Satellite operators lose working satellites to small faults: a stuck panel, a loose cable, a dead unit. They need a servicing spacecraft with robot arms that flies up to a client, catches it, docks, works on it and lets it go. Two grippers must steer the client while two tools stand ready to work. Its cables must not snag the client. It must push and turn in every direction, and its propellant must stay liquid with the body at -60 °C. This is a premium product: a failure in orbit costs far more than the craft.

The maker is a small spacecraft firm with a general machine, sheet-metal, welding and bonding shop. Foundries, moulders, forgers, composite makers and suppliers of space and automation equipment are within call.

| Item | Target or limit |
|---|---|
| Volume | 4 a year |
| Launch mass, fuelled | 420 kg at most |
| Launch envelope, arms stowed | 2.1 m circle, 1.8 m high |
| Velocity change | at least 250 m/s |
| Reach, shoulder to wrist | grippers 0.85 m, tools 0.65 m |
| Ground test load | 5 kg at each arm's flange, full reach |
| Tool push at the flange | 200 N for seconds, full reach, any direction |
| Client's probe | head 59 mm across and 14 long, neck 44, shoulder sloping 15° |
| Pull on the caught probe | 2 kN |
| Client's ring | four floating M6 nuts, square, on a 328 mm circle |
| Finished dock | 2,500 N m tilt, 800 N m roll |
| Launch | 10 g in any direction |
| Launcher's flange | 36 M6 on a 610 mm circle |
| Work without sun | 1 kWh |
| Electrical outlets before separation | three independent breaks |
| Gripper and tool faces | ISO 9409-1-50-4-M6 and 31.5-4-M5 |

## Design

**From the launcher's circle to the dock**

Launch sizes the body. With 380 kg at 10 g sideways and the centre of mass half a metre above the separation plane, the flange sees about 18.6 kN m. On 36 screws at 610 mm the worst one carries 4 × 18,600 / (36 × 0.61) = 3.4 kN, which an M6 bears.

That circle suggests a tube. I could let the outer walls carry the craft, but then the load would bend the floor panel on its way from 610 mm out to 1,330. A central cylinder, 600 across and 2 thick, takes it straight up: 18,600 / (π × 0.299² × 0.002) = 33 MPa. It holds the propellant tank inside and the docking collar stands almost over it. Four sandwich webs run from it to posts in the cut corners and carry the electronics. Deck and floor are 22 mm honeycomb panels, with solid aluminium pads in the corners for the arms' feet. The body is eight-sided, 1,330 across the flats and 630 high.

**Catching is not holding**

The probe alone can't make the finished dock. A tilt of 2,500 N m on its 44 mm neck gives 2,500,000 / (π × 44³ / 32) = 299 MPa, more than common aluminium bears, and the client's neck isn't mine to strengthen. So I split the job. A cone leads the probe into a 60 mm bore, where three sprung latches fall in behind its shoulder. The 2 kN pull is 667 N each, and its line passes 3 mm inside each pivot, so pulling closes the latch. A sliding ring opens them, driven by a 1,000 N actuator; I estimate 640 N is needed under full pull.

Then four powered M6 bolts of 10 kN rise through the rim into the client's nuts. The rim's flat face runs from 137.5 to 188 mm radius and starts to gap when the load's centre is 72 mm off the axis: 40 kN × 0.072 = 2,900 N m. Roll rests on friction: 0.15 × 40 kN × 0.164 = 980 N m.

The same bolts lock the arms for launch. Each arm folds over the cone, sets its flange on the rim, and is drawn down by a thread in the flange's middle. That saves four cradles and their releases.

**Two kinds of arm**

Four identical long arms would be simplest. A long arm's shoulder peaks at 150 N m, and at 1.05 m that pushes only 143 N, short of the 200 N for tools. It is enough for steering a floating client. So the gripper arms are long tubes, 485 and 460 mm between joints, and the tool arms are short castings, 362 and 377 mm, with shoulder, elbow and pitch joints held on both sides. Their peak pushes at full stretch are 200 / 0.81 = 247 N at base and shoulder, 100 / 0.448 = 223 N at the elbow and 19 / 0.071 = 267 N at the pitch joint.

The ground test sets the steady torques. Rated torque is motor × ratio × 0.65, or the gear's average limit if lower.

On the long arm, 49 N at 1.05 m is 51 N m at the shoulder. With the links I estimate 103, against 1.25 × 160 × 0.65 = 130. The elbow needs about 45 against its gear's 64. The wrists lift 49 N at 0.10 m at most, 5 N m plus their own weight, against 14.

On the short arm the shoulder needs about 82 N m against 1.25 × 120 × 0.65 = 97, and the elbow about 35 against 0.64 × 120 × 0.65 = 50. Roll has 14; with the wrist bent it lifts 49 × 0.071 = 3.5 N m plus the wrist. Pitch lifts the same against 7.7. The flange axis has 5 and carries only what lies off its centre. Both base axes stand upright and lift nothing in the test.

I use strain wave gears because they can be hollow, are nearly free of backlash and come with a crossed roller bearing that takes the tilt. One cartridge design in three sizes serves every long-arm joint and the short arms' base, shoulder and roll: frameless motor, brake, two encoder rings and driver board round a hollow shaft. Eight M5 hold each large or middle output. The worst are the short arms' base and shoulder, 200 / 0.028 / 8 = 890 N a screw, which friction carries at about 9 kN preload. The short elbow and pitch joints have no room for a motor in line, so a servo lies across the link and drives by belt.

One 4 mm cable with power and data runs from board to board through the joints. The smallest sleeve has a 7.5 mm bore, so the cores can lie loose and twist. The controller counts turns; there are no hard stops.

**Moving, and not freezing**

Cold gas is simple, but at 70 s specific impulse 250 m/s takes 144 kg of gas on a 328 kg craft: 472 kg, over the limit. Hydrazine at about 215 s does it well within the limit, so I carry 52 kg in one 68-litre diaphragm tank that blows down from 24 to 6 bar. One 200 N engine makes the large burns. Four 10 N jets under the floor and four canted ones in each side port push and turn both ways on every axis. Joints are welded, because a leak can't be mended in orbit.

Heat leaks through the mountings. Tank, engine, jets and the service valves therefore touch the structure only through 4 mm glass-epoxy washers. One passes 0.25 × 167 mm² / 4 mm = 0.010 W/K, so the tank's sixteen lose about 12 W over 70 K. I estimate 56 W for the whole system against 65 W of heaters.

**Four a year**

No die pays for itself at this number. Flat skins and rings are laser cut, the cones and engine bell spun, round pieces turned. Hollow housings with branches are sand cast in A356, because a mill can't reach inside them; only seats, faces, holes and threads are machined. Most machined pieces are 6061, but rotor shafts are titanium and latches hardened stainless. Sheet is 5052. Pipes and engine bell are 316 stainless, and the bell's heat needs a firing test. Gears, motors, bearings, tank, thrusters, wheels and all electronics but the drives' boards are bought.

**Closing it up, and getting back in**

I bond the panels first. The tank goes into the cylinder and the pipes are welded and leak tested while both its ends are open. Floor, lower thrusters and posts follow, then deck, docking unit, equipped webs and side thrusters, then the arms from the foot outward with the cable threaded through. Walls close last, and the arming plug goes on at the launcher. Each solar panel is bonded to its wall and both come off together: four corner screws and six captive ones, reached through 3.4 mm holes between the cell strings. The lead's socket is reached by first taking off the corner wall beside it.

**Against the brief**

- Mass: not shown yet. I estimate 328 + 52 = 380 kg, which leaves 40 kg for grippers, tools and any doubled units; all must be designed and weighed first.
- Envelope: met. The long arms' shoulders reach about 915 mm from the axis, a 1.83 m circle. The short elbows stand 1.61 m above the nozzle's lip.
- Velocity change: met, 9.81 × 215 × ln(380 / 328) = 310 m/s.
- Reach: met, 0.945 and 0.74 m.
- 5 kg test load: met on the estimated link weights.
- Tool push: to be tested. The drives give 223 N at the weakest axis, but the elbow belt then pulls 84 N, and 200 N sideways tilts the roll gear's bearing with 200 × 0.22 = 44 N m. Both suppliers must confirm.
- Probe pull: not fully shown. Each 8 mm latch pin sees only 667 / (2 × 50) = 7 MPa of shear, but the noses' pressure on the client's shoulder must be worked out for its metal; release under load to be tested.
- Finished dock: to be tested. The joint's face holds 2,900 N m of tilt, but the cone's 3 mm flat top under the rim must carry it too. Its bending between the rim's screws and the slope has to be worked out first, and may call for thicker sheet or a backing ring; roll is 980 N m if friction is 0.15.
- 10 g: to be tested. The launcher's screws, the cylinder's wall and the ring welded to its foot bear it on paper. The ring's screws stand 25 mm outside the wall, and at 8 mm thick it would see 66 N/mm × 25 / (8² / 6) = 155 MPa, a lot so near a weld, where 6061 yields at about 110. So it is 12 mm thick, for 66 × 25 / (12² / 6) = 69 MPa and 0.9 kg more. The pipes pass the wall in 18 mm holes, 3 mm above the ring; 24 mm holes would cut into its weld. Its 24 screws and the honeycomb under it must still be checked for prying: with 18 mm of rim outside the screws, the worst one sees 4 × 18,600 / (24 × 0.65) × (1 + 25 / 18) = 11.4 kN, about all that an M6 of class 8.8 bears. The corner walls are 2 mm sheet, which alone would sag about 20 mm. A rib bonded up the back of each raises its section from 140 to 4,500 mm⁴ and its weight along the rib by 28%, which leaves 1.28 × 20 × 140 / 4,500 = 0.8 mm between the rib's ends.
- Work without sun: met, 1.2 kWh from 80% of a 1.5 kWh battery.
- Three breaks: met. Three separation switches, each with its own relay, keep the outlets dead until the craft leaves the launcher. With two switches the battery's isolator would be the third break only until the arming plug closes it on the launcher.
- Propellant at -60 °C: to be tested; the heaters' margin is 9 W.
- Motion in every direction, flanges, probe, nuts and launcher circle: met.
- Snag-free cables: met on the long arms, missed on the short ones, where a powered tool's lead runs outside from the socket on the fork. Their flange axis needs a hollow actuator, which takes the lead inside to a socket in the flange's side, as the launch bolt fills the middle. The wrist may grow by 24 mm at most, where the pitch joint still pushes 19 / 0.095 = 200 N.
- Grippers and tools: still to be designed. The launch lock uses the bare flange's middle thread, so each must bring its own thread for the bolt, or the craft needs a rack.
- Four a year: suited to these processes. Cost: not costed.
- Failure in orbit: not shown. Battery, power unit, flight computer and radio are single, so a failure analysis must settle which of them to double.

Recharging is slow. The panels face opposite ways, so one works at a time and gives 14 × 29 V × 0.45 A = 183 W; heaters and computer take much of it. Arm joints have no heaters, and their belts, seals and boards are ground grade; they need heaters, and grades proven in cold and vacuum. Trunnions and diamond pins have only 0.012 and 0.016 mm of interference, so each needs measuring. The cable passes the hubs without a bush, and each hub needs one against chafing. The propellant manifold will have to be welded up to order.

**Not yet fit for the launcher**

The model that follows still lacks the hollow actuator I ask for under snag-free cables, which holds up the release of the short arms. All four arms wait for their heaters and space-grade parts. The whole craft waits for the check of the screws and honeycomb at the cylinder's foot and of the cone's flat top, and for the failure analysis.

design.py (build123d, millimetres) builds the pieces and their assembly, and ends with product, the parts list, where each made piece names the folder of its shop programs. Its other words: bodies: what moves as one, the first standing still; joins: how the copies of a body hold; joints: a tree, each at 0 in the pose drawn; stops: copies that meet at the end of a range; couples: gears, screws, belts and cables; followers: pushed along until they touch; springs: their two ends; cables: drawn only; order: each copy with the way it comes from, and how far; show: about six seconds of the product at work; stands: false if it is held, hung or bolted down; mounted: what a wall, door or bench holds; yearly: how many are made in a year; spec: the ratings, loads, sizes and flows of such a product; drives: what moves each axis; tools: tool points with their payload; tolerances: datums, sizes and fits that matter, by piece. Part 1 of 5:

FILE: design.py
"""SpaceDrone servicing spacecraft: an eight-sided bus with a docking cone, two long tubular arms and two short cast arms."""

import math
from collections import defaultdict
from dataclasses import dataclass, replace
from functools import cache

from build123d import *


# ---------------------------------------------------------------- screws and fits
# Every screw goes in with thread locker; those in the drives are of class 12.9.
PITCH = {3: 0.5, 4: 0.7, 5: 0.8, 6: 1, 8: 1.25, 10: 1.5, 12: 1.75}
CLEARANCE = {3: 3.4, 4: 4.5, 5: 5.5, 6: 6.6, 8: 9, 10: 11}
COUNTERBORE = {3: 6.2, 4: 7.8, 5: 9.5, 6: 11.2}
CAP_HEAD = {3: (5.5, 2.5), 4: (7, 3), 5: (8.5, 4), 6: (10, 5), 8: (13, 6), 10: (16, 8)}  # ISO 4762: head, key
SLIP = 0.04  # off a spigot's diameter, in an H7 bore
K5 = 0.012  # on a shaft, for a ball bearing
BOND = 0.1  # play of a bonded round seat
LEAD_IN = 0.5
EDGE_BREAK = 0.4  # on cut edges that a hand meets; a quarter of a thin skin at most
DOWEL_L, DOWEL_SET = 10, 3  # its length, and how much of it sits in the hub or fitting
DOWEL_PLAY, DOWEL_POSITION = 0.02, 0.02  # of a dowel in the hole that it slips into; the zone that holds the holes of socket and spigot
LIP_SQUEEZE, PUSH_FIT = 1, 0.3  # on the diameter: of a seal's lip, and of a rubber part in or on its seat
DRAFT = math.tan(math.radians(1))
CAST_WALL = 4

# ---------------------------------------------------------------- bus
BUS_HALF = 665
FLOOR_Z = 300  # the nozzle's lip is the lowest point
BUS_HEIGHT = 630
DECK_Z = FLOOR_Z + BUS_HEIGHT
WALL_T = 2
PANEL_HALF = BUS_HALF - WALL_T
PANEL_FLAT = 514  # half the width of a main wall
CORNER_APOTHEM = (PANEL_HALF + PANEL_FLAT) / math.sqrt(2)
CORNER_WIDTH = (PANEL_HALF - PANEL_FLAT) * math.sqrt(2)
SKIN_T, CORE_T = 1, 20  # deck, floor and webs are honeycomb panels
PANEL_T = CORE_T + 2 * SKIN_T
BAY_Z, BAY_HEIGHT = FLOOR_Z + PANEL_T, BUS_HEIGHT - 2 * PANEL_T
RAIL_W, RAIL_HALF = 12, 400
RAIL_L = 2 * RAIL_HALF - 1
PAD_SCREW, CORNER_SCREW = 490, 70  # wall screws that go into the corner pads
PAD_INSIDE = [(PANEL_HALF - RAIL_W, RAIL_HALF), (560, 345), (440, 345), (345, 440), (345, 560), (RAIL_HALF, PANEL_HALF - RAIL_W)]
PAD_OUTLINE = [(PANEL_HALF, RAIL_HALF), (PANEL_HALF, PANEL_FLAT), (PANEL_FLAT, PANEL_HALF), (RAIL_HALF, PANEL_HALF), *PAD_INSIDE[::-1]]
PAD_WINDOWS = [(620, 440, 46), (440, 620, 46), (535, 402, 72), (402, 535, 72), (425, 425, 52)]  # x, y, diameter
WALL_CORE_T, WALL_LINER_T, WALL_CORE = 12, 0.5, (980, 570)
CORNER_RIB = (12, 560, 10)  # up the back of each corner wall: across, long, deep
CABLE_HOLE, PIPE_BUSH_D, BUSH_WALL, LINE_BUSH_L = 24, 18, 1.5, 10
HATCH_D, ENGINE_HOLE = 160, 120
INSERT_D = 18
RING_PCD, RING_BOLTS = 650, 24
CYLINDER_D, CYLINDER_T = 600, 2
RING_D, RING_T, FOOT_RING_T = 685.6, 8, 12  # the launch load bends the ring at the cylinder's foot
CLEAT, POST, POST_R = 25, 25, 770
WEB_T, WEB_R, WEB_HEIGHT = PANEL_T, (303, 782), 554
WEB_SCREWS = (-230, 0, 230)
EDGE_CLEAT, EDGE_CLEAT_R, EDGE_SCREWS, EDGE_SCREW_Z = (270, 40, 20), 495, (-110, 0, 110), 265  # they tie the webs to deck and floor
HARNESS_R, HARNESS_Z, HARNESS_HOLE = 362, 20, 56
BAY_UNIT_AT, BAY_UNIT_HOLES = (530, -140), (200, 180)
CONTROLLER_AT, CONTROLLER_HOLES = (660, 130), (110, 130)
WHEEL_AT, WHEEL_TILT, WHEEL_SEAT, WHEEL_HOLES = (480, 40), 35, 110, (80, 80)
WHEEL_D, WHEEL_HEIGHT = 170, 62
BRACKET_T, BRACKET_R, BRACKET_W, BRACKET_FOOT, BRACKET_SCREW = 4, 5, 112, 30, 20
BRACKET_CHEEKS, BRACKET_END = (55, 165), 12  # where its cheeks begin and end, up the slope; from a foot's end to its screw
LAUNCH_RING, LAUNCH_PCD, LAUNCH_HOLES = (580, 680, 15), 610, 36  # bore, outside, thickness
PORT_WALLS = (1, 3)
PORT_D, PORT_Z, PORT_WALL, PORT_DEPTH = 150, 650, 4, 30
TRACKER_AT, TRACKER_PCD, TRACKER_L, TRACKER_HOLE = (150, -520), 76, 90, 52  # it looks down through the floor
ANTENNA, ANTENNA_R, ANTENNA_STUB, ANTENNA_HOLE = (80, 8), 480, (10, 42), 12  # under the floor
SEPARATION_R, SEPARATION_ANGLES, SEPARATION_TRAVEL, SEPARATION_HOLE = 322, (105, 285, 195), 3, 13  # three switches in the launch ring's face, which the launcher's flange presses
ARMING_R, ARMING_ANGLE, ARMING_M, ARMING_HEIGHT = 400, 105, 16, 36  # the socket of the arming plug, outside that flange

# ---------------------------------------------------------------- solar panels
SOLAR_WALLS = (0, 2)
SOLAR = (1030, 644)
SOLAR_Z = 605
SOLAR_SKIN_T, SOLAR_CORE_T, SOLAR_STANDOFF = 0.8, 6, 3
CELL, CELL_PITCH, CELL_COLUMNS, CELL_ROWS, CELL_Z = (63.5, 47.7, 0.6), (67.5, 51.7), 14, 12, 599
RAIL_SCREWS = [k * 4 * CELL_PITCH[0] for k in (-1, 0, 1)]  # the walls' screws lie under gaps between the strings
KEY_HOLE, HEAD_POCKET = 3.4, 8.5  # over each of them: a hole for the key in the panel's face, and room behind it for the head to back into
SOLAR_LEAD, SOLAR_LEAD_HOLE, STRING_HOLE = (-498, 0), 10, 6
JUNCTION, JUNCTION_SOCKET = (24, 40, 2.5), (9, 14, 6)  # the socket: across, long, deep
SOLAR_PADS = [(x, y) for x in (-405, -135, 135, 405) for y in (-252, -84, 84, 252)]  # bonded pads, between the strings' wires
SOLAR_PAD_D = 30

TANK_R, TANK_Z, TANK_PCD, TANK_BOLTS, TANK_FLANGE = 255, 627, 550, 8, (572, 6)
STUB_D, STUB_L, GAS_PORT, GAS_Z = 20, 14, (110, 130), 872  # the gas port: its boss and its face, from the axis
MANIFOLD_D, MANIFOLD_Z = 70, (306, 356)
MOUNT_PCD, MOUNT_D, MOUNT_DEPTH, MOUNT_FLANGE_T = 170, 196, 48, 10
ENGINE_PCD, ENGINE_Z, ENGINE_FLANGE, MOUNT_FLOOR, CHAMBER_D = 68, FLOOR_Z - MOUNT_DEPTH, (82, 8), 8, 52
ENGINE_INLET = (46, 32)  # radius and height
NOZZLE_T, NOZZLE_LENGTH, NOZZLE_INLET_D, NOZZLE_EXIT_D = 1.2, 149, 40, 154
THROAT_D, NOZZLE_ANGLE, NOZZLE_STRAIGHT, NOZZLE_CUP = 14, 30, 10, 4  # one cone runs from the throat on into the bell; the engine's end cups the bell's, and is welded to it
PIPE_D, PIPE_WALL, PIPE_BEND, WELD_SOCKET, HEATER_D = 8, 1, 20, 6, 1.5
PIPE_START, PIPE_Z, PIPE_RISE, PIPE_KNEE, RISER_R, FEED_LOOP = 40, 346, 66, 360, 470, 150
JET_SCREWS, JET_HEIGHT, JET_FLANGE_T = 22, 62, 3
MODULE_D, MODULE_L, MODULE_FLANGE, MODULE_PCD, MODULE_INLET, MODULE_CANT = 100, 56, (146, 8), 130, 10, 45  # four jets in each port
VALVE_SCREWS, VALVE_HOLE, VALVE_FLANGE_T = 25, 22, 4
INSULATOR_D, INSULATOR_T = {4: 12, 5: 12, 6: 16}, 4  # by their screws: washers that keep the heaters' warmth in tank, valves, jets, modules and engine with the bus at -60 C
JET_ANGLES, MODULE_ANGLES, FILL_ANGLE, GAS_ANGLE, FEED_ANGLE = (60, 150, 240, 330), (0, 180), 270, 90, 120  # where each pipe leaves
UPPER_HOLE_Z, SEAM_ANGLE = 878, 30
PIPE_HOLES = [*((angle, PIPE_Z) for angle in (*JET_ANGLES, *MODULE_ANGLES, FILL_ANGLE)), (GAS_ANGLE, GAS_Z)]  # in the central cylinder
LEAD_HOLES, VENTS = [(195, UPPER_HOLE_Z), (210, PIPE_Z + 4)], [(15, UPPER_HOLE_Z), (285, UPPER_HOLE_Z)]  # the lower one clears the foot ring's weld
LINE_HOLES = [(d, (angle - SEAM_ANGLE) % 360, z - BAY_Z) for d, holes in ((PIPE_BUSH_D, PIPE_HOLES), (CABLE_HOLE, LEAD_HOLES + VENTS)) for angle, z in holes]  # diameter, and place from its seam and its lower edge

# ---------------------------------------------------------------- docking unit
COLLAR_D, COLLAR_HEIGHT, COLLAR_T = 690, 85, 2
CONE_T, CONE_TOP_D, CONE_HEIGHT, CONE_BEND = 3, 410, 211, 14
CONE_Z = DECK_Z + COLLAR_HEIGHT + CONE_HEIGHT
RIM_D, RIM_T, RIM_EDGE, RIM_BORE, RIM_PCD, RIM_HOLES = 382, 15, 3, 274, 328, 12
GUIDE_T, GUIDE_STRAIGHT, GUIDE_DEPTH, GUIDE_FLOOR_D, GUIDE_FLANGE_D, GUIDE_BEND = 3, 39, 150, 128, 356, 8
THROAT_PLAY, THROAT_LAND, THROAT_GRIP = 0.4, 3, 8  # the insert that carries the guide's 45 degree cone on to the bore
SOCKET_Z = CONE_Z - CONE_T - GUIDE_DEPTH - GUIDE_T  # the latch block hangs here
BLOCK_D, BLOCK_HEIGHT, BLOCK_FLANGE, BLOCK_FLOOR, PROBE_D, BLOCK_PCD = 124, 103, (170, 10), 10, 60, 92
# The client's probe has a head 59 across and 14 long, a neck of 44 and a shoulder that slopes by 15 degrees. Its tip lands on the buffer, which holds the shoulder against the latches.
BUFFER_D, BUFFER_T, BUFFER_HOLE = 58, 10, 18
LATCH_T, LATCH_PIVOT, LATCH_PIN, LATCH_PLAY, LATCH_SWING = 10, (40, -30), 8, 0.1, 13
LATCH_PIN_HOLE = 7.98  # H7, for a pin of 8 m6 that only its fit holds
DOCKING_PULL = 2000  # newtons, on all three latches
LATCH_OUTLINE, LATCH_TAIL = [(0, 0, 9), (-13, -36, 3), (-3, -34, 3)], (46, 10)  # pivot, nose and heel as circles; length and depth of the tail
# The pull passes 3 inside the pivot: it holds a latch shut, and the nose slides off the shoulder without lifting the client. Opening under the whole pull takes 640 N at the ring.
LATCH_SLOT, LATCH_SLOT_Z = 12, (-76, -13)
SPRING_R, SPRING_D, SPRING_WIRE, SPRING_FREE, SPRING_COILS = 75, 7.6, 0.8, 24, 8
SPRING_SEAT = 2
SPRING_Z = LATCH_PIVOT[1] + LATCH_TAIL[1] / 2 - SPRING_SEAT
SPRING_L = SPRING_SEAT - BLOCK_FLANGE[1] - SPRING_Z
CAM_RING, CAM_Z, CAM_FLOOR, CAM_STROKE = (152, 164), (-125, -35), 5, 8
PILLAR_D, PILLAR_PCD, PILLAR_PLAY = 12, 96, 0.2
PILLAR_L = -CAM_Z[0] - BLOCK_HEIGHT  # at rest the ring lies on the actuator's plate, which takes the latches' load
ACTUATOR_PLATE, ACTUATOR_PCD, RELEASE_SIZE = (120, 4), 56, (40, 46)
SENSOR_M, SWITCH_R, SENSOR_R, SENSOR_HOLE = 12, 21, 30, 10
# Four powered bolts of 10 kN rise through four of the rim's holes. They are the arms' launch locks, and the dock's clamp
# For launch each draws an arm's tool flange down onto the rim. At 10 g in any direction, with the brakes shut, it takes 730 N across and 47 N m of tilt, and no gear sees more than 55% of its peak torque.
BOLT_ANGLES = {"right": 30, "far": 120, "left": 210, "near": 300}
BOLT_M, BOLT_REACH, BOLT_STROKE = 6, 17, 18  # how far it stands above the rim when tight
BOLT_CASE, BOLT_FLANGE_T, BOLT_SCREWS, BOLT_HEAD = (36, 110), 6, 25, (12, 6)

# ---------------------------------------------------------------- drive cartridges
BOARD_T, CARRIER_FLANGE_T, LAND, RING_W, RING_LIP = 1.6, 2.5, 12, 3, 0.8
SPACER_T, THERMAL_PAD_T = 4.5, 0.3  # they lead the board's heat into brake, carrier and housing
BOARD_GAP = SPACER_T + THERMAL_PAD_T
READ_GAP = 1.3  # from each face of the board to its encoder ring: the chip's 0.9, and 0.4 of air
NOTCH_W, PLUG_H = 6, 7.3  # the cable's way through the board's rim; a mated plug's height
OUT_DOWEL, OUT_DOWEL_SET = 4, 4  # a round dowel and a diamond pin centre and key each link on its gear's output; how much of them sits in the link
DIAMOND_HEAD, DIAMOND_LAND, DIAMOND_W = 3.98, 1, 3.4  # over the lands, their width, across the relieved sides: the holes' distance may be 0.08 off
DIAMOND_SHANK = 4.016  # 4 p6, pressed into the link's reamed hole
OUT_DOWEL_ANGLE = 45
SHAFT_FLAT = 0.7


@dataclass(frozen=True)
class Tail:
    """What sits behind a motor: bearing, brake, encoder rings, board and cable sleeve."""
    name: str
    bearing: str
    shaft: float
    bearing_d: float
    bearing_w: float
    shaft_bore: float
    sleeve: float
    brake_d: float
    brake_l: float
    pcd: float
    screw: float
    board_d: float
    lead_r: float
    lead_d: float
    lead_pitch: float
    solder_hole: float
    plug_r: float
    ring_d: float
    sensor_r: float
    sleeve_bore: float
    journal: tuple  # the sleeve's bearing: bore, outside, width
    nut: tuple  # on the sleeve's end: thread, pitch, across the flats, thickness

    neck = property(lambda t: t.journal[0] + 1.4)  # what bears on that bearing's inner ring
    notch_r = property(lambda t: (t.brake_d + NOTCH_W) / 2)
    lead_hole = property(lambda t: t.lead_d + 1.4)


@dataclass(frozen=True)
class Drive:
    """A joint size. z = 0 is the seat of the gear's flange, and the output looks along +z."""
    name: str
    tail: Tail
    barrel: float
    flange: float
    flange_t: float
    flange_pcd: float
    flange_m: int
    flange_n: int
    body: float
    depth: float
    out_z: float
    out_d: float
    out_pcd: float
    out_m: int
    out_n: int
    collar: float
    seal_t: float
    motor_d: float
    stack: float
    winding: float
    gap_d: float
    rotor_bore: float
    spigot: float
    spigot_l: float
    radial_m: int
    radial_grip: float
    branch_d: float
    branch_l: float
    throw: float
    back: float
    cap_h: float
    ratio: int
    dowel: int = 0
    dowel_pcd: float = 0

    seam = property(lambda s: s.out_z + s.seal_t)
    next_z = property(lambda s: s.seam + 1)
    branch_z = property(lambda s: s.next_z - s.throw)
    rear_z = property(lambda s: s.branch_z - s.back)
    cup = property(lambda s: s.body + 4)
    spline = property(lambda s: s.body - 14.4)
    can = property(lambda s: s.motor_d + 6)
    mouth = property(lambda s: s.barrel - 17)
    cap_pcd = property(lambda s: s.barrel - 9)
    stack_z = property(lambda s: -s.depth - 1 - s.winding - s.stack)
    wall_z = property(lambda s: s.stack_z - s.winding - 1)
    carrier_z = property(lambda s: s.wall_z - 1 - s.tail.bearing_w)
    brake_z = property(lambda s: s.carrier_z - s.tail.brake_l)
    board_z = property(lambda s: s.brake_z - BOARD_GAP)
    shaft_z = property(lambda s: s.board_z + READ_GAP + RING_LIP)
    plug_z = property(lambda s: s.board_z - BOARD_T - PLUG_H)
    sleeve_z = property(lambda s: s.board_z - BOARD_T - READ_GAP - RING_W)
    nut_z = property(lambda s: s.sleeve_z - s.tail.nut[3])
    loop_z = property(lambda s: max(s.sleeve_z - s.tail.plug_r / 2, s.rear_z - s.cap_h + 5.5))


WIDE = Tail("wide", "6805", shaft=25, bearing_d=37, bearing_w=7, shaft_bore=19, sleeve=18, brake_d=64, brake_l=12, pcd=57, screw=25, board_d=75,
            lead_r=34, lead_d=2.6, lead_pitch=6, solder_hole=2.15, plug_r=25, ring_d=35, sensor_r=13.5, sleeve_bore=11, journal=(15, 21, 4), nut=(14, 1, 17, 2.5))
SLIM = Tail("slim", "6803", shaft=17, bearing_d=26, bearing_w=5, shaft_bore=13, sleeve=12, brake_d=46, brake_l=10, pcd=40, screw=22, board_d=56,
            lead_r=24.5, lead_d=1.8, lead_pitch=4.2, solder_hole=0.85, plug_r=19, ring_d=30, sensor_r=11.2, sleeve_bore=7.5, journal=(10, 15, 3), nut=(10, 0.75, 12, 2))
# The gears are strain wave units of sizes 25, 20 and 14 with a full-length flexspline: 34, 29 and 23.5 long
LARGE = Drive("large", WIDE, barrel=114, flange=110, flange_t=8, flange_pcd=102, flange_m=4, flange_n=8, body=90, depth=20, out_z=14, out_d=76, out_pcd=56, out_m=5, out_n=8, collar=100, seal_t=4,
              motor_d=70, stack=18, winding=5, gap_d=51, rotor_bore=40, spigot=76, spigot_l=14, radial_m=5, radial_grip=8, branch_d=106, branch_l=63, throw=74, back=54, cap_h=8, ratio=160, dowel=5, dowel_pcd=88)
MIDDLE = Drive("middle", WIDE, barrel=94, flange=90, flange_t=7, flange_pcd=84, flange_m=3, flange_n=8, body=72, depth=17, out_z=12, out_d=58, out_pcd=44, out_m=5, out_n=8, collar=80, seal_t=4,
               motor_d=70, stack=10, winding=5, gap_d=51, rotor_bore=40, spigot=60, spigot_l=11, radial_m=4, radial_grip=5, branch_d=82, branch_l=55, throw=54, back=43, cap_h=8, ratio=160, dowel=4, dowel_pcd=68)
SMALL = Drive("small", SLIM, barrel=74, flange=70, flange_t=5, flange_pcd=64, flange_m=3, flange_n=4, body=54, depth=12.5, out_z=11, out_d=45, out_pcd=32, out_m=4, out_n=4, collar=62, seal_t=3,
              motor_d=50, stack=8, winding=3.5, gap_d=35, rotor_bore=26, spigot=46, spigot_l=10, radial_m=4, radial_grip=5, branch_d=66, branch_l=42, throw=42, back=36, cap_h=9, ratio=100)
LARGE_FAST = replace(LARGE, ratio=120)  # for the short arms
TAIL_SCREWS, LEAD_ANGLE, BRAKE_ANGLE, PLUG_ANGLE = 60, 120, 155, 240  # where the board's first screw, the motor's and the brake's leads and the sleeve's plug lie; notch and rim plug lie at 0
ARM_CABLE = 4  # sixteen cores of 0.14 mm2: seven for 48 V, seven for its return, and the CAN pair

# ---------------------------------------------------------------- long arms
LONG_AT = 520
FOOT_HEIGHT, FOOT_T, FOOT_PCD, FOOT_LUG = 27, 12, 132, 11
UPPER_LINK, FORE_LINK = 485, 460
UPPER_TUBE, FORE_TUBE = (80, 2.5), (64, 2)  # diameter, wall
FITTINGS = {"shoulder": (LARGE, UPPER_TUBE, 116, 7), "elbow": (MIDDLE, UPPER_TUBE, 83, 3), "forearm": (MIDDLE, FORE_TUBE, 86, 6), "wrist": (SMALL, FORE_TUBE, 66, 3)}  # socket, tube, collar
FITTING_PLUG = 24
TUBE_CLOCKING = 38  # the elbow's axis is turned by this about both tubes
BEND_THROW = 46
TOOL_FACE, TOOL_RECESS = 58, 7
FLANGE_SOCKET, FLANGE_SOCKET_AT = (8, 10, 1, 7), (10.5, 135)  # body, flange, its thickness, depth; radius and angle
LEAD_ROOM, TOOL_LEAD = (24, 3), 2.5  # under the flange, for that socket's six cores
LONG_AXES = ("base", "shoulder", "elbow", "wrist 1", "wrist 2", "flange")
LONG_RANGES = (360, 180, 160, 360, 360, 360)
LONG_POSES = {"left": (0, (25, -11, 35, -40, 145, 0)), "right": (180, (25, -9, 37, -42, 150, 0))}  # corner, joint angles
LONG_STOWED, LONG_LIFTED = (85.202, 25.385, -91.729, 22.848, 70.019, 180), (85, 23, -89.5, 19, 68, 180)  # joint angles with the flange on its bolt, and clear above it

# ---------------------------------------------------------------- short arms
SHORT_AT = 468
BASE_D, BASE_HEIGHT, BASE_WALL, BASE_FOOT, BASE_BOLTS = 186, 170, 5, (176, 12), 150
BOX_X, BOX_W, BOX_HEIGHT, BOX_OPENING = -110, 104, 160, (76, 122)
BOX_PAD, BOX_PAD_AT, BOX_PAD_Z = (42, 20), (-83, 54), (100, 143)  # on the box's left side; half of it stands out
PLATE, PLATE_CORNER, PLATE_Z, PLATE_SCREWS = (104, 156, 8), 8, 82, (90, 140)
PLATE_ROUND, PLATE_SMALL, PLATE_DATA, PLATE_AIR = (-17, 22, 30), [(23, 28), (23, -4), (23, -44)], (-24, -36, 14, 42), [(x, 55) for x in (-27, -9, 9, 27)]
DATA_SCREWS, DATA_FLANGE_T = 50, 2.5
TURRET_D, TURRET_Z = 181, (171, 198)
SHOULDER_Z, ELBOW_LINK, FOREARM_Z, WRIST_X, FLANGE_X = 300, 362, 33, 376, 71
BARREL_D, BARREL_HALF, SHOULDER_SEAT = 130, 48, 33
SADDLE = [(-46, 196), (-46, 207), (0, 231), (44, 228), (48, 196)]  # between the turret's cheeks
TUNNEL, TUNNEL_Z, TURRET_GRIP = (12, 16), 187, 32
SHOULDER_BOW = [(-10, 75, 240), (-14, 75, SHOULDER_Z)]  # the cable lies slack under the left cover, for the shoulder's whole range
COLUMN = [(10, -47, 30, 41), (70, -49, 14, 38), (150, -49, 13, 37), (196, -51, 17, 57), (244, -51, 17, 57)]  # height, back, front, half width
ELBOW_OUTLINE = [(0, 0, 52), (200, FOREARM_Z, 47), (10, 40, 57)]
ELBOW_HALF, ELBOW_EDGE, ELBOW_NOSE, ELBOW_BOSS = 42, 17, 192, 90
ELBOW_HOLES, ELBOW_HOLES_AT = (85, 40), (58, 0)  # four M4 in its back, for a tool's hose or a camera
ELBOW_PAD, ELBOW_PAD_AT = (22, 18, 12), (178, 81)  # on its back, behind the band; half of it stands out
BAND, BAND_CORNER, BAND_SCREWS, BAND_PILOT, BAND_PILOT_L = (94, 90), 19, (70, 60), 66, 4
FORK_X, FORK_REAR, FORK_SLOT, FORK_SLOT_R, FORK_TAPER, FORK_COVER_EDGE = 238, 89, 54, 22, 16, 2
FORK_LENGTH = WRIST_X - FORK_X
TOOL_SOCKET_X = -104
WRIST_D, WRIST_BARREL, WRIST_X_SPAN, WRIST_ROOM = 52, 62, (-49, 32), 38
ACTUATOR_D, ACTUATOR_SEAT, ACTUATOR_OUT, ACTUATOR_OUT_PCD = 34, WRIST_X_SPAN[1], (26, 48.5), 13
ACTUATOR_NOSE, ACTUATOR_SCREWS, ACTUATOR_GRIP = 46, 44, 10.5  # its gear case is the wrist's nose, and holds a flat size 14 gear: circular spline 50, holes on 44
ACTUATOR_OUT_N, SHORT_RECESS = 6, 9.5
SHORT_AXES = ("base", "shoulder", "elbow", "roll", "pitch", "flange")
SHORT_RANGES = ((-170, 170), (-120, 120), (-210, 60), (-185, 185), (-120, 120), (-360, 360))  # the elbow's zero is the right angle
# The controller keeps these ranges and counts whole turns; each arm is mastered with its flange bolted to the cone's rim.
SHORT_SPEEDS = (250, 220, 250, 300, 300, 450)
SHORT_POSES = {"near": (0, (26, -10, -11, -5, 3, 0)), "far": (180, (31, -13, -7, -10, -2, 0))}
SHORT_STOWED, SHORT_LIFTED = (4.819, 33.324, 7.434, 0, 49.242, 0), (5, 30.5, 6, 0, 53.5, 0)


@dataclass(frozen=True)
class Cheeks:
    """The fork of a short arm's joint, in distances from its middle plane, with the trunnion that lies opposite the drive."""
    name: str
    gap: float
    floor: float
    rim: float
    cover: float
    outline: tuple
    crown: tuple
    lugs: tuple
    bearing: tuple
    neck: float
    flange: float
    pcd: float
    m: int
    count: int = 4
    crease: float = 0  # below this height the cover's face slopes in

    link = property(lambda s: s.gap - 1)  # half the width of the link between the cheeks


MOTOR_AT = (-16, ELBOW_LINK - math.sqrt(153**2 - 16**2))
SHOULDER = Cheeks("shoulder", BARREL_HALF + 1, 58, 70, 20, ((0, SHOULDER_Z, 68), (-41, 215, 14), (41, 215, 14)), ((0, SHOULDER_Z + 2, 44), (-16, 218, 13), (16, 218, 13)),
                  ((0, SHOULDER_Z + 63.5), (-51, 222), (51, 222)), (90, 106, 8), 94, 113, 104, 5, 6)
ELBOW = Cheeks("elbow", 44, 50, 58, 22, ((0, ELBOW_LINK, 56), (*MOTOR_AT, 37), (-2, 284, 53)), ((0, ELBOW_LINK, 48), (-16, 222, 28), (-2, 287, 45)),
               ((0, ELBOW_LINK + 51.5), (-49.5, 268), (44, 272)), (60, 78, 10), 64, 82, 73, 4, crease=255)
WRIST = Cheeks("wrist", 28, 33, 51.5, 3, ((0, 0, 41), (-110, 32, 12), (-110, -32, 12)), (), ((-50, 15), (-50, -15)), (40, 52, 7), 43, 58, 51, 3)


@dataclass(frozen=True)
class BeltDrive:
    """A servo motor across the link, a toothed belt under the cover, and a strain wave gear in the cheek."""
    name: str
    cheeks: Cheeks
    gear: Drive
    out_pcd: float
    pilot: float
    centres: float
    teeth: int  # of each pulley
    belt_w: float
    motor_d: float
    motor_l: float
    motor_holes: float
    ratio: int
    drop: float = 0  # the motor's pulley sits this much deeper than the gear's

    out_y = property(lambda s: s.cheeks.link - s.pilot)
    inner_y = property(lambda s: s.cheeks.link + 10)
    out_screws = property(lambda s: circle_of(s.out_pcd, s.gear.out_n, 45))
    rear_y = property(lambda s: s.cheeks.floor + s.gear.flange_t + 5)
    back_y = property(lambda s: s.cheeks.floor - s.motor_l)  # the motor's back, under the left cover
    pulley_d = property(lambda s: round(s.teeth * BELT_PITCH / math.pi - 2 * BELT_CORD, 1))
    pulley_w = property(lambda s: s.belt_w + 2 * PULLEY_SIDE)
    belt_l = property(lambda s: 2 * s.centres + s.teeth * BELT_PITCH)
    gear_pulley_y = property(lambda s: s.rear_y + 0.5)
    motor_pulley_y = property(lambda s: s.gear_pulley_y - s.drop)


ELBOW_BELT = BeltDrive("elbow", ELBOW, MIDDLE, out_pcd=44, pilot=10, centres=153, teeth=32, belt_w=9, motor_d=46, motor_l=104, motor_holes=39, ratio=120, drop=0.5)
WRIST_BELT = BeltDrive("wrist", WRIST, SMALL, out_pcd=30, pilot=2.5, centres=79.5, teeth=20, belt_w=6, motor_d=32, motor_l=72, motor_holes=29, ratio=100)
BELT_PITCH, BELT_CORD, BELT_T = 3, 0.38, 1.3  # GT3 3M: its pitch, and how far its cords and its back stand off a pulley
PULLEY_SIDE, PULLEY_BORE, PULLEY_FLAT = 0.7, 6, 0.5
PULLEY_RELIEF_D, PULLEY_RELIEF_GAP = 37, 0.6  # milled inside the right elbow cover, over the motor's pulley
BELT_LANE, BELT_LANE_R = 24, 6  # milled between the lugs in the fork's right cheek
SERVO_BLOCK, SERVO_MOUTH, SERVO_LEAD_Z = (16, 14, 8.5), (10, 4.8, 5), 5  # the block on a servo's back; the socket in either end of it, and its height
LEAD_SLOT, LEAD_SLOT_REACH = 10, 8.5  # in the left wall, beside the servo; the lead is laid in it before the servo goes in

# ---------------------------------------------------------------- features
UP = (Align.CENTER, Align.CENTER, Align.MIN)
CENTRE = ((0, 0),)
DOWN = Plane((0, 0, 0), x_dir=(1, 0, 0), z_dir=(0, 0, -1))
RIGHT = Plane.XZ  # looks along -y: a short arm's drive side
LEFT = Plane((0, 0, 0), x_dir=(-1, 0, 0), z_dir=(0, 1, 0))
AHEAD = Plane.YZ


def polar(r, angle):
    return r * math.cos(math.radians(angle)), r * math.sin(math.radians(angle))


def circle_of(pcd, count, start=0, at=(0, 0)):
    return [(at[0] + x, at[1] + y) for x, y in (polar(pcd / 2, start + 360 * k / count) for k in range(count))]


def corners(w, h, at=(0, 0)):
    return [(at[0] + i * w / 2, at[1] + j * h / 2) for i, j in ((1, 1), (-1, 1), (-1, -1), (1, -1))]


def quarter_turns(points, turns=range(4)):
    return [[(x, y), (-y, x), (-x, -y), (y, -x)][k] for k in turns for x, y in points]


def flipped(points):
    """As they lie on a piece that is turned over about x."""
    return [(x, -y) for x, y in points]


def on_side(side, points):
    """Points (x, z) of a link, as they lie on its RIGHT or LEFT plane."""
    return [(x * side.x_dir.X, z) for x, z in points]


def rod(d, z0, z1, plane=Plane.XY, at=CENTRE, mode=Mode.ADD):
    with Locations(*[plane.location * Pos(x, y, min(z0, z1)) for x, y in at]):
        Cylinder(d / 2, abs(z1 - z0), align=UP, mode=mode)


def bore(d, z0, z1, plane=Plane.XY, at=CENTRE):
    rod(d, z0, z1, plane, at, Mode.SUBTRACT)


def slab(x, y, z, mode=Mode.ADD):
    """A box between two values of each coordinate."""
    with Locations((sum(x) / 2, sum(y) / 2, sum(z) / 2)):
        Box(abs(x[1] - x[0]), abs(y[1] - y[0]), abs(z[1] - z[0]), mode=mode)


def tap(m, top, depth, plane=Plane.XY, at=CENTRE):
    """Blind threads down from top, drilled three pitches deeper."""
    bore(m, top, top - depth, plane, at)
    bore(m - PITCH[m], top, top - depth - 3 * PITCH[m], plane, at)


def counterbore(m, top, seat, bottom, plane=Plane.XY, at=CENTRE):
    bore(COUNTERBORE[m], top, seat, plane, at)
    bore(CLEARANCE[m], seat, bottom, plane, at)


def seat(d, top, bottom, plane=Plane.XY, at=CENTRE):
    """A fitting bore with its lead-in."""
    bore(d, top, bottom, plane, at)
    with Locations(*[plane.location * Pos(x, y, top - LEAD_IN) for x, y in at]):
        Cone(d / 2, d / 2 + LEAD_IN, LEAD_IN, align=UP, mode=Mode.SUBTRACT)


def turned(outline, edge=LEAD_IN):
    """A solid of revolution about z from (diameter, z) corners; its square outer edges are chamfered."""
    points = [Vector(d / 2, z) for d, z in outline]
    points = [p for p, q in zip(points, points[1:] + points[:1]) if (p - q).length > 1e-6]
    sense = sum(p.cross(q).Z for p, q in zip(points, points[1:] + points[:1]))
    broken = []
    for before, p, after in zip(points[-1:] + points, points, points[1:] + points[:1]):
        a, b = before - p, after - p
        c = min(edge, 0.35 * a.length, 0.35 * b.length)
        square = c and p.X > 0 and b.cross(a).Z * sense > 0 and abs(a.dot(b)) < 1e-6
        broken += [p + a.normalized() * c, p + b.normalized() * c] if square else [p]
    with BuildPart() as part:
        with BuildSketch(Plane.XZ):
            Polygon(*[(p.X, p.Y) for p in (broken if sense > 0 else broken[::-1])], align=None)
        revolve(axis=Axis.Z)
    return part.part


def ring(inner, outer, z0, z1, edge=0.3):
    return turned([(inner, z0), (outer, z0), (outer, z1), (inner, z1)], edge)


def shaft_flat(d, depth, z0, z1):
    slab((d / 2 - depth, d), (-d, d), (z0, z1), Mode.SUBTRACT)


def bore_flat(d, depth, z0, z1):
    """Makes a D of a round bore."""
    slab((d / 2 - depth, d / 2 + 0.5), (-d / 3, d / 3), (z0, z1))


def hull(circles, inset=0.0):
    """The face inside a band stretched round circles (x, y, radius), which are listed anticlockwise."""
    discs = [(Vector(x, y), r - inset) for x, y, r in circles]
    normals = []
    for (p, r), (q, s) in zip(discs, discs[1:] + discs[:1]):
        way = (q - p).normalized()
        lean = (r - s) / (q - p).length
        normals.append(way * lean + Vector(way.Y, -way.X) * math.sqrt(1 - lean**2))
    edges = []
    for k, (p, r) in enumerate(discs):
        (q, s), arrive, leave = discs[(k + 1) % len(discs)], normals[k - 1], normals[k]
        edges.append(Edge.make_tangent_arc(p + arrive * r, Vector(-arrive.Y, arrive.X), p + leave * r))
        edges.append(Edge.make_line(p + leave * r, q + leave * s))
    return Face(Wire(edges))


def prism(face, plane, z0, z1, mode=Mode.ADD):
    add(Solid.extrude(plane.offset(min(z0, z1)) * face, plane.z_dir * abs(z1 - z0)), mode=mode)


def holed(outline, holes=()):
    """A flat blank: an outline less round holes, given as (diameter, centres)."""
    with BuildSketch() as blank:
        add(outline)
        for d, centres in holes:
            with Locations(*centres):
                Circle(d / 2, mode=Mode.SUBTRACT)
    return blank.sketch


def flat(outline, thickness, holes=()):
    with BuildPart() as part:
        extrude(holed(outline, holes), amount=thickness, dir=(0, 0, 1))
    return part.part


def disc(d):
    return Face(Wire.make_circle(d / 2))


def oblong(w, h, at=(0, 0), r=0):
    face = Face(Wire.make_polygon(corners(w, h, at)))
    return face.fillet_2d(r, face.vertices()) if r else face


def rounded_line(points, radius):
    with BuildLine() as line:
        FilletPolyline(*points, radius=radius)
    return line.wire()


def wall_along(line, thickness):
    """The section of a sheet that lies to the right of a line."""
    ends = [Vector(line % k) for k in (0, 1)]
    outer = []
    for edge in line.order_edges():
        a, m, b = (edge @ k + Vector((edge % k).Y, -(edge % k).X) * thickness for k in (0, 0.5, 1))
        outer.append(Edge.make_line(a, b) if edge.geom_type == GeomType.LINE else Edge.make_three_point_arc(a, m, b))
    caps = [Edge.make_line(line @ k, line @ k + Vector(way.Y, -way.X) * thickness) for k, way in enumerate(ends)]
    return Face(Wire([*line.edges(), *outer, *caps]))


def spun(mandrel, thickness):
    """A shell about z, outside the line (radius, z) of its mandrel."""
    with BuildPart() as shell:
        revolve(Plane.XZ * wall_along(mandrel, thickness), Axis.Z)
    return shell.part


# ---------------------------------------------------------------- standard parts
@cache
def make_screw(name):
    """ISO 4762 cap, ISO 7380 button and ISO 10642 countersunk screws."""
    standard, size = name.split(" M")
    m, length = map(int, size.split("x"))
    head, key = CAP_HEAD[m]
    top, outline = {"ISO4762": (m, [(head, 0), (head, 0.9 * m), (head - 0.2 * m, m)]),
                    "ISO7380": (0.55 * m, [(1.9 * m, 0), (1.9 * m, 0.08 * m), (1.5 * m, 0.35 * m), (0.8 * m, 0.55 * m)]),
                    "ISO10642": (0, [(2.24 * m, 0)])}[standard]
    neck = -0.62 * m if standard == "ISO10642" else 0
    with BuildPart() as screw:
        add(turned([(0, -length), (0.8 * m, -length), (m, 0.1 * m - length), (m, neck), *outline, (0, top)], 0))
        with BuildSketch(Plane.XY.offset(top)):
            RegularPolygon((key if standard == "ISO4762" else 0.62 * m) / 2, 6, major_radius=False)
        extrude(amount=-0.4 * m, mode=Mode.SUBTRACT)
    return screw.part


def make_nut(m=5, flats=8, height=4.7):
    """ISO 4032 M5, or a thin nut of the sizes given."""
    with BuildPart() as nut:
        with BuildSketch():
            RegularPolygon(flats / 2, 6, major_radius=False)
            Circle(m / 2, mode=Mode.SUBTRACT)
        extrude(amount=height)
    return nut.part


def make_dowel(d, length):
    """ISO 2338."""
    return turned([(0, 0), (d, 0), (d, length), (0, length)], d / 10)


def make_diamond_pin():
    """Its head lies below its round shank, and bears only on two lands, which look along y."""
    land = (DIAMOND_LAND / 2, math.sqrt(DIAMOND_HEAD**2 - DIAMOND_LAND**2) / 2)
    with BuildSketch() as head:
        with BuildLine():
            ThreePointArc(land, (0, DIAMOND_HEAD / 2), (-land[0], land[1]))
            Polyline((-land[0], land[1]), (-DIAMOND_W / 2, 0), (-land[0], -land[1]))
            ThreePointArc((-land[0], -land[1]), (0, -DIAMOND_HEAD / 2), (land[0], -land[1]))
            Polyline((land[0], -land[1]), (DIAMOND_W / 2, 0), land)
        make_face()
    with BuildPart() as pin:
        extrude(head.sketch, amount=DOWEL_L - OUT_DOWEL_SET, dir=(0, 0, 1))
        rod(DIAMOND_SHANK, DOWEL_L - OUT_DOWEL_SET, DOWEL_L)
        add(make_dowel(DIAMOND_SHANK, DOWEL_L), mode=Mode.INTERSECT)
    return pin.part


def make_inner_ring(d, outside, width):
    return ring(d, d + 0.32 * (outside - d), 0, width)


def make_outer_ring(d, outside, width):
    return ring(d + 0.32 * (outside - d) + 0.2, outside, 0, width)


# ---------------------------------------------------------------- drive cartridge
def flange_screws(s):
    return circle_of(s.flange_pcd, s.flange_n, 180 / s.flange_n)


def output_screws(s):
    """They lie between the radial screws of the hub."""
    return circle_of(s.out_pcd, s.out_n, 45 + 180 / s.out_n)


def dowels(s):
    return circle_of(s.dowel_pcd, 2)


def output_dowels(s, count=2):
    return circle_of(s.out_pcd, count, OUT_DOWEL_ANGLE)


def output_dowel_holes(s, face):
    """In a link's face that lies on a gear's output."""
    bore(OUT_DOWEL, face, face + OUT_DOWEL_SET + 1, at=output_dowels(s))


def motor_leads(t):
    """One wire for each phase, in a row: 1.5 mm2 on the wide board, 0.25 mm2 on the slim one."""
    return [tuple(Vector(t.lead_r, k * t.lead_pitch).rotate(Axis.Z, LEAD_ANGLE))[:2] for k in (-1, 0, 1)]


def tail_screws(t):
    return circle_of(t.pcd, 3, TAIL_SCREWS)


def make_gear_housing(s):
    """Circular spline and the outer ring of the crossed roller bearing."""
    with BuildPart() as housing:
        add(turned([(s.spline + 0.4, -s.depth), (s.body, -s.depth), (s.body, 0), (s.flange, 0), (s.flange, s.flange_t), (s.body, s.flange_t), (s.body, s.out_z - 1),
                    (s.out_d + 0.4, s.out_z - 1), (s.out_d + 0.4, 0.3), (s.spline + 0.4, 0.3)]))
        bore(CLEARANCE[s.flange_m], 0, s.flange_t, at=flange_screws(s))
    return housing.part


def make_gear_output(s):
    """Flexspline and the inner ring of the crossed roller bearing."""
    way = s.tail.sleeve
    with BuildPart() as output:
        add(turned([(way, 0.5), (s.spline - 2, 0.5), (s.spline - 2, 1 - s.depth), (s.spline, 1 - s.depth), (s.spline, 0.5), (s.out_d, 0.5), (s.out_d, s.out_z), (way, s.out_z)], 0.1))
        bore(s.out_m, s.out_z, 2, at=output_screws(s))
        bore(OUT_DOWEL + DOWEL_PLAY, s.out_z, s.out_z + OUT_DOWEL_SET - DOWEL_L - 1, at=output_dowels(s, 4))
    return output.part


def make_wave_generator(s):
    with BuildPart() as generator:
        add(ring(s.tail.shaft, s.spline - 2.2, -s.depth, -0.5))
        bore_flat(s.tail.shaft, SHAFT_FLAT, -s.depth, -0.5)
    return generator.part


def make_stator(s):
    top, rim, coil = s.stack_z + s.stack, s.motor_d - 4, s.gap_d + 2.6
    return turned([(s.gap_d, s.stack_z), (coil, s.stack_z), (coil, s.stack_z - s.winding), (rim, s.stack_z - s.winding), (rim, s.stack_z), (s.motor_d, s.stack_z),
                   (s.motor_d, top), (rim, top), (rim, top + s.winding), (coil, top + s.winding), (coil, top), (s.gap_d, top)])


def make_rotor(s):
    return ring(s.rotor_bore, s.gap_d - 1.2, s.stack_z - 2, s.stack_z + s.stack + 2)

def make_carrier(s):
    """The can that holds gear, stator and rear bearing on one axis."""
    t, shoulder = s.tail, -s.depth - 3
    with BuildPart() as carrier:
        add(turned([(s.body + SLIP, 0), (s.flange - 2 * BOND, 0), (s.flange - 2 * BOND, -CARRIER_FLANGE_T), (s.cup, -CARRIER_FLANGE_T), (s.cup, shoulder), (s.can, shoulder), (s.can, s.carrier_z),
                    (t.bearing_d, s.carrier_z), (t.bearing_d, s.wall_z - 1), (t.bearing_d - 3, s.wall_z - 1), (t.bearing_d - 3, s.wall_z), (s.motor_d - 2.4, s.wall_z),
                    (s.motor_d - 2.4, s.stack_z), (s.motor_d + BOND, s.stack_z), (s.motor_d + BOND, -s.depth - 0.5), (s.body + SLIP, -s.depth - 0.5)], 0.3))
        bore(CLEARANCE[s.flange_m], 0, -CARRIER_FLANGE_T, at=flange_screws(s))
        bore(3, s.wall_z, s.carrier_z, at=tail_screws(t))
        bore(t.lead_d + 0.3, s.stack_z, s.wall_z, at=motor_leads(t))
        bore(t.lead_hole, s.wall_z, s.carrier_z, at=motor_leads(t))
    return carrier.part


def make_lead_sleeve(t):
    return ring(t.lead_d + 0.3, t.lead_hole - BOND, 0, t.bearing_w + 1, 0)


def make_rotor_shaft(s):
    """A flat on its nose drives the wave generator, and its back end holds the cable sleeve's bearing."""
    t, magnets, seat_d, nose = s.tail, s.stack_z + s.stack + 2, s.rotor_bore - SLIP, s.tail.shaft - SLIP
    _, housing, width = t.journal
    with BuildPart() as shaft:
        add(turned([(t.shaft_bore, -1), (nose, -1), (nose, -s.depth), (s.rotor_bore + 3, -s.depth), (s.rotor_bore + 3, magnets), (seat_d, magnets), (seat_d, s.stack_z - 2),
                    (t.shaft + 2.6, s.stack_z - 2), (t.shaft + 2.6, s.wall_z - 1), (t.shaft + K5, s.wall_z - 1), (t.shaft + K5, s.carrier_z),
                    (nose, s.carrier_z - 1), (nose, s.shaft_z), (housing, s.shaft_z), (housing, s.shaft_z + width), (t.shaft_bore, s.shaft_z + width)], 0.3))
        shaft_flat(nose, SHAFT_FLAT, -s.depth, 0)
    return shaft.part


def make_brake_body(t):
    """Pressure flange, armature and coil; it bolts on at z = 0 and lies below."""
    hub, rim = t.shaft + 6, t.pcd - 6
    with BuildPart() as body:
        add(turned([(t.bearing_d - 3, 0), (t.brake_d, 0), (t.brake_d, -t.brake_l), (hub, -t.brake_l), (hub, -4), (rim, -4), (rim, -1.5), (t.bearing_d - 3, -1.5)]))
        bore(CLEARANCE[3], 0, -t.brake_l, at=tail_screws(t))
    return body.part


def make_brake_disc(t):
    hub, rim, end = t.shaft + 2.6, t.pcd - 7, -t.brake_l - 0.5
    return turned([(t.shaft, 0), (hub, 0), (hub, -1.6), (rim, -1.6), (rim, -3.9), (hub + 2, -3.9), (hub + 2, end), (t.shaft, end)], 0.3)


def make_motor_ring(t):
    """Its lip lies on the shaft's end, and its two tracks of poles face the chip on the board's back. The field of such fine poles reaches 1 mm, so that neither chip feels the other's ring.
    Like the brake's hub it is held by a retaining compound of medium strength, and is drawn off cold."""
    return turned([(t.shaft_bore, 0), (t.ring_d, 0), (t.ring_d, RING_W), (t.shaft, RING_W), (t.shaft, RING_LIP), (t.shaft_bore, RING_LIP)], 0.2)


def make_output_ring(t):
    """It faces the chip on the board's front. Its hub reaches through the board to the sleeve's bearing, which sets the gap; with the nut undone it slides off."""
    way, hub = t.journal[0] + SLIP / 2, RING_W + 2 * READ_GAP + BOARD_T + RING_LIP
    return turned([(way, 0), (t.ring_d, 0), (t.ring_d, RING_W), (t.neck, RING_W), (t.neck, hub), (way, hub)], 0.2)


def make_sleeve_nut(t):
    return make_nut(t.nut[0], *t.nut[2:])


def make_board_spacer(t):
    """The board's heat sink; the brake's screws clamp through it."""
    with BuildPart() as spacer:
        add(ring(t.ring_d + 2, t.brake_d, 0, SPACER_T, 0.3))
        bore(CLEARANCE[3], 0, SPACER_T, at=tail_screws(t))
    return spacer.part


def make_thermal_pad(t):
    """Glass-reinforced, heat-conducting sheet: it insulates the board from the spacer."""
    return flat(disc(t.brake_d), THERMAL_PAD_T, [(t.ring_d + 2, CENTRE), (CLEARANCE[3], tail_screws(t))])


def board_outline(t):
    with BuildSketch() as outline:
        Circle(t.board_d / 2)
        with Locations((t.notch_r + NOTCH_W / 2, 0)):
            SlotCenterToCenter(NOTCH_W, NOTCH_W, mode=Mode.SUBTRACT)
    return outline.face()


def make_driver_board(t):
    """Drive, control and interface on one ring-shaped board, with the leads of motor and brake soldered in"""
    return flat(board_outline(t), BOARD_T, [(t.sleeve + 2, CENTRE), (3.2, tail_screws(t)), (t.solder_hole, flipped(motor_leads(t)))])


def make_cable_sleeve(s):
    """It is bonded into the output and runs in a ball bearing at its back, so that the encoder's ring there runs true within 0.03. It keeps the cable off the spinning shaft."""
    t, nose = s.tail, s.tail.sleeve - SLIP
    (journal, _, width), (m, pitch, *_) = t.journal, t.nut
    shoulder, run_out, end = s.shaft_z + width, s.sleeve_z + 3 * pitch, s.nut_z - pitch
    return turned([(t.sleeve_bore, s.out_z - 0.2), (nose, s.out_z - 0.2), (nose, 0), (t.neck, -1), (t.neck, shoulder), (journal, shoulder), (journal, run_out), (m, run_out), (m, end), (t.sleeve_bore, end)])


def make_lip_ring(s):
    """Drawn free: the collar that turns in it spreads the lip."""
    lip, rim, web = s.collar - LIP_SQUEEZE, s.flange + PUSH_FIT, s.seam - 1.2
    return turned([(lip, s.out_z + 1), (s.collar + 1.5, s.out_z + 0.3), (s.collar + 4, web), (s.flange - 3, web), (s.flange - 3, s.out_z), (rim, s.out_z), (rim, s.seam), (s.collar + 2, s.seam)], 0.3)


def radial_planes(s, frame, start=45):
    """Four planes that look outward from a socket's axis, through its screws; the socket's mouth is the frame's origin and looks along z."""
    return [Plane(frame * Pos(0, 0, -s.spigot_l / 2) * Rot(0, 0, start + 90 * k) * Rot(0, 90, 0)) for k in range(4)]


def socket(s, frame, outside, start=45):
    """The bore for a hub or a tube's fitting, its ring of sunk screws, and the holes of its dowels."""
    seat(s.spigot, 0, -s.spigot_l - 0.5, Plane(frame))
    if s.dowel:
        bore(s.dowel + DOWEL_PLAY, 0, DOWEL_SET - DOWEL_L - 1, Plane(frame), dowels(s))
    for plane in radial_planes(s, frame, start):
        counterbore(s.radial_m, outside / 2 + 1, s.spigot / 2 + s.radial_grip, s.spigot / 2 - 1, plane)


def spigot_holes(s, shoulder):
    if s.dowel:
        bore(s.dowel, shoulder, shoulder - DOWEL_SET - 1, at=dowels(s))
    for plane in radial_planes(s, Pos(0, 0, shoulder) * Rot(180, 0, 0)):
        tap(s.radial_m, s.spigot / 2, 2 * s.radial_m + 0.5, plane)


def output_grip(s):
    return 2 * s.out_m - 2


def make_hub(s):
    """It is bolted to the gear's output and plugs into the next link."""
    top, way = s.next_z + s.spigot_l, s.tail.sleeve + BOND
    with BuildPart() as hub:
        add(turned([(way, s.out_z), (s.collar, s.out_z), (s.collar, s.next_z), (s.spigot - SLIP, s.next_z), (s.spigot - SLIP, top), (way + 8, top), (way, top - 4)]))
        counterbore(s.out_m, top, s.out_z + output_grip(s), s.out_z, at=output_screws(s))
        output_dowel_holes(s, s.out_z)
        spigot_holes(s, s.next_z)
    return hub.part


def cartridge_seat(s, plane, top):
    """Skirt, land and threads that take a cartridge."""
    seat(s.flange, top, -CARRIER_FLANGE_T, plane)
    seat(s.cup + 0.4, -CARRIER_FLANGE_T, -CARRIER_FLANGE_T - LAND - 1, plane)
    tap(s.flange_m, -CARRIER_FLANGE_T, 2.75 * s.flange_m, plane, flange_screws(s))


# ---------------------------------------------------------------- long arm
STOCK = 1.5  # on the machined faces of a casting


def branch_frame(s, z=None):
    return Pos(s.branch_l, 0, s.branch_z if z is None else z) * Rot(0, 90, 0)


def tee_body(s, front, branch_z, stock=0):
    """A barrel along z with a branch along x."""
    with BuildPart() as body:
        rod(s.barrel, branch_z - s.back - stock, front + stock)
        rod(s.branch_d, 0, s.branch_l + stock, AHEAD, [(0, branch_z)])
    return body.part


def tee_room(s, front, branch_z, throat, land_z, reach=STOCK):
    """The cored room: a land of diameter throat ends at land_z, and a rim at the back carries the cap."""
    rear, wall, behind = branch_z - s.back, s.barrel - 7, s.branch_l - s.spigot_l - 4
    with BuildPart() as relief:
        rod(s.branch_d - 2 * CAST_WALL, 0, behind, AHEAD, [(0, branch_z)])
        slab((0, s.barrel), (-s.barrel, s.barrel), (rear + 13, land_z - 3), Mode.INTERSECT)
    with BuildPart() as room:
        add(turned([(0, rear - reach), (s.mouth - 2 * STOCK, rear - reach), (s.mouth - 2 * STOCK, rear + 9), (wall, rear + 12), (wall, land_z - 2), (throat, land_z), (throat, front + reach), (0, front + reach)], 0))
        if s is MIDDLE:  # a flat keeps its round wall off the floor of the branch's socket
            slab((behind, s.barrel), (-s.barrel, s.barrel), (rear, front), Mode.SUBTRACT)
        add(relief.part)
        rod(s.spigot - 2 * STOCK, 0, s.branch_l + reach, AHEAD, [(0, branch_z)])
    return room.part


def housing_casting(s):
    return s.seam, s.branch_z, s.cup - 2 * STOCK, -CARRIER_FLANGE_T - LAND + 1


def bend_casting():
    return 0, -BEND_THROW, MIDDLE.spigot - 2 * STOCK, -MIDDLE.spigot_l - 3


def cap_seat(s, rear):
    seat(s.mouth, -rear, -rear - 12, DOWN)
    tap(3, -rear, 6.5, DOWN, circle_of(s.cap_pcd, 3, 60))


def make_joint_housing(s):
    with BuildPart() as housing:
        add(tee_body(s, s.seam, s.branch_z))
        add(tee_room(s, *housing_casting(s)), mode=Mode.SUBTRACT)
        cartridge_seat(s, Plane.XY, s.seam)
        socket(s, branch_frame(s), s.branch_d)
        cap_seat(s, s.rear_z)
    return housing.part


def make_elbow_bend():
    s = MIDDLE
    with BuildPart() as bend:
        add(tee_body(s, 0, -BEND_THROW))
        add(tee_room(s, *bend_casting()), mode=Mode.SUBTRACT)
        socket(s, Location(), s.barrel)
        socket(s, branch_frame(s, -BEND_THROW), s.branch_d)
        cap_seat(s, -BEND_THROW - s.back)
    return bend.part


CAP_GRIP, CAP_EDGE = 2.6, 5


def make_cap(s):
    with BuildPart() as cap:
        add(turned([(0, s.cap_h - 2.5), (s.mouth - 4, s.cap_h - 2.5), (s.mouth - 4, -2), (s.mouth - 0.1, -2), (s.mouth - 0.1, 0), (s.barrel, 0), (s.barrel, s.cap_h), (0, s.cap_h)], 0))
        fillet(cap.faces().sort_by(Axis.Z)[-1].edges(), CAP_EDGE)
        chamfer(cap.faces().sort_by(Axis.Z)[0].edges(), LEAD_IN)
        counterbore(3, s.cap_h, CAP_GRIP, 0, at=circle_of(s.cap_pcd, 3, 60))
    return cap.part


FOOT_SOCKET = Pos(0, 0, FOOT_HEIGHT) * Rot(0, 0, 90)


def foot_outline():
    return hull([(x, y, FOOT_LUG) for x, y in circle_of(FOOT_PCD, 4)])


def make_foot():
    """Four M8 on a circle of 132; the arm is calibrated in place, without dowels in the deck"""
    with BuildPart() as foot:
        prism(foot_outline(), Plane.XY, 0, FOOT_T)
        rod(LARGE.barrel, 0, FOOT_HEIGHT)
        bore(LARGE.spigot - 16, 0, FOOT_HEIGHT)
        socket(LARGE, FOOT_SOCKET, LARGE.barrel)
        bore(CLEARANCE[8], 0, FOOT_T, at=circle_of(FOOT_PCD, 4))
    return foot.part


def make_tube_fitting(name):
    """Its spigot lies above z = 0, its collar and the plug that is bonded into the tube below."""
    s, (d, wall), collar, thick = FITTINGS[name]
    plug, way, end = d - 2 * wall - 2 * BOND, s.spigot - 6 * s.radial_m + 2, -thick - FITTING_PLUG
    with BuildPart() as fitting:
        add(turned([(way, s.spigot_l), (s.spigot - SLIP, s.spigot_l), (s.spigot - SLIP, 0), (collar, 0), (collar, -thick), (plug, -thick), (plug, end), (plug - 5, end), (plug - 5, -thick - 3), (way, -thick - 3)]))
        spigot_holes(s, 0)
    return fitting.part


def tube_length(link, first, second):
    return link - sum(FITTINGS[end][0].branch_l + FITTINGS[end][3] for end in (first, second))


UPPER_TUBE_L, FORE_TUBE_L = tube_length(UPPER_LINK, "shoulder", "elbow"), tube_length(FORE_LINK, "forearm", "wrist")


def make_upper_tube():
    return ring(UPPER_TUBE[0] - 2 * UPPER_TUBE[1], UPPER_TUBE[0], 0, UPPER_TUBE_L, 0)


def make_forearm_tube():
    return ring(FORE_TUBE[0] - 2 * FORE_TUBE[1], FORE_TUBE[0], 0, FORE_TUBE_L, 0)


TOOL_Z = SMALL.branch_z + TOOL_FACE


def long_flange_blank():
    s, (room, depth), floor = SMALL, LEAD_ROOM, TOOL_Z - TOOL_RECESS
    return turned([(0, s.out_z + depth), (room, s.out_z + depth), (room, s.out_z), (s.collar, s.out_z), (s.collar, s.next_z), (63, s.next_z + 1), (63, TOOL_Z), (31.5, TOOL_Z), (31.5, floor), (0, floor)])


def make_long_tool_flange():
    """ISO 9409-1-50-4-M6. The thread in its middle takes the launch lock's bolt"""
    s, top = SMALL, TOOL_Z
    with BuildPart() as flange:
        add(long_flange_blank())
        bore(BOLT_M, s.out_z, top)
        bore(FLANGE_SOCKET[0], s.out_z, top, at=[polar(*FLANGE_SOCKET_AT)])
        output_dowel_holes(s, s.out_z)
        counterbore(s.out_m, top, s.out_z + output_grip(s), s.out_z, at=output_screws(s))
        tap(6, top, 10, at=circle_of(50, 4, 45))
        bore(6, top, top - 7, at=[polar(25, 90)])  # dowel hole
    return flange.part


def make_flange_socket():
    """Power and CAN for a gripper. It lies below the 6 mm that a tool's pilot takes."""
    body, (flange, thick, depth) = FLANGE_SOCKET[0] - BOND, FLANGE_SOCKET[1:]
    with BuildPart() as receptacle:
        add(turned([(0, -depth), (body, -depth), (body, 0), (flange, 0), (flange, thick), (body - 2, thick), (body - 2, thick - 6), (0, thick - 6)], 0.2))
        slab((body / 2 - 2, body / 2 - 0.5), (-0.7, 0.7), (thick - 6, thick - 1))  # key
    return receptacle.part


# ---------------------------------------------------------------- short arm; x points forward, and the drives lie on the right
K1_PLANE = Plane.XY.offset(BASE_HEIGHT - LARGE.seam)
K2_PLANE = Plane((0, -SHOULDER_SEAT, 0), x_dir=(0, 0, 1), z_dir=(0, -1, 0))
BEHIND = Plane((0, 0, 0), x_dir=(0, -1, 0), z_dir=(-1, 0, 0))


def drafted(outline, z0, z1, taper=1):
    add(extrude(Plane.XY.offset(z0) * outline, amount=z1 - z0, dir=(0, 0, 1), taper=taper, mode=Mode.PRIVATE))


def base_body(stock=0):
    top = BASE_HEIGHT + stock
    with BuildPart() as body:
        add(turned([(0, -stock), (BASE_D, -stock), (BASE_D, 0), (BASE_D - 2 * DRAFT * BASE_HEIGHT, BASE_HEIGHT), (BASE_D - 2 * DRAFT * top, top), (0, top)], 0))
        drafted(oblong(BASE_FOOT[0], BASE_FOOT[0], r=13), -stock, BASE_FOOT[1])
        drafted(oblong(90, BOX_W + 4, (BOX_X + 30, 0), 6), -stock, BOX_HEIGHT)  # connector box
        drafted(oblong(13, 24, (BOX_X + 8.5, 0), 4), BOX_HEIGHT - 2, top, 2)  # lug
        drafted(oblong(*BOX_PAD, BOX_PAD_AT, 3), *BOX_PAD_Z)
        slab((BOX_X - stock, BOX_X - 40), (-80, 80), (-5, 200), Mode.SUBTRACT)
    return body.part
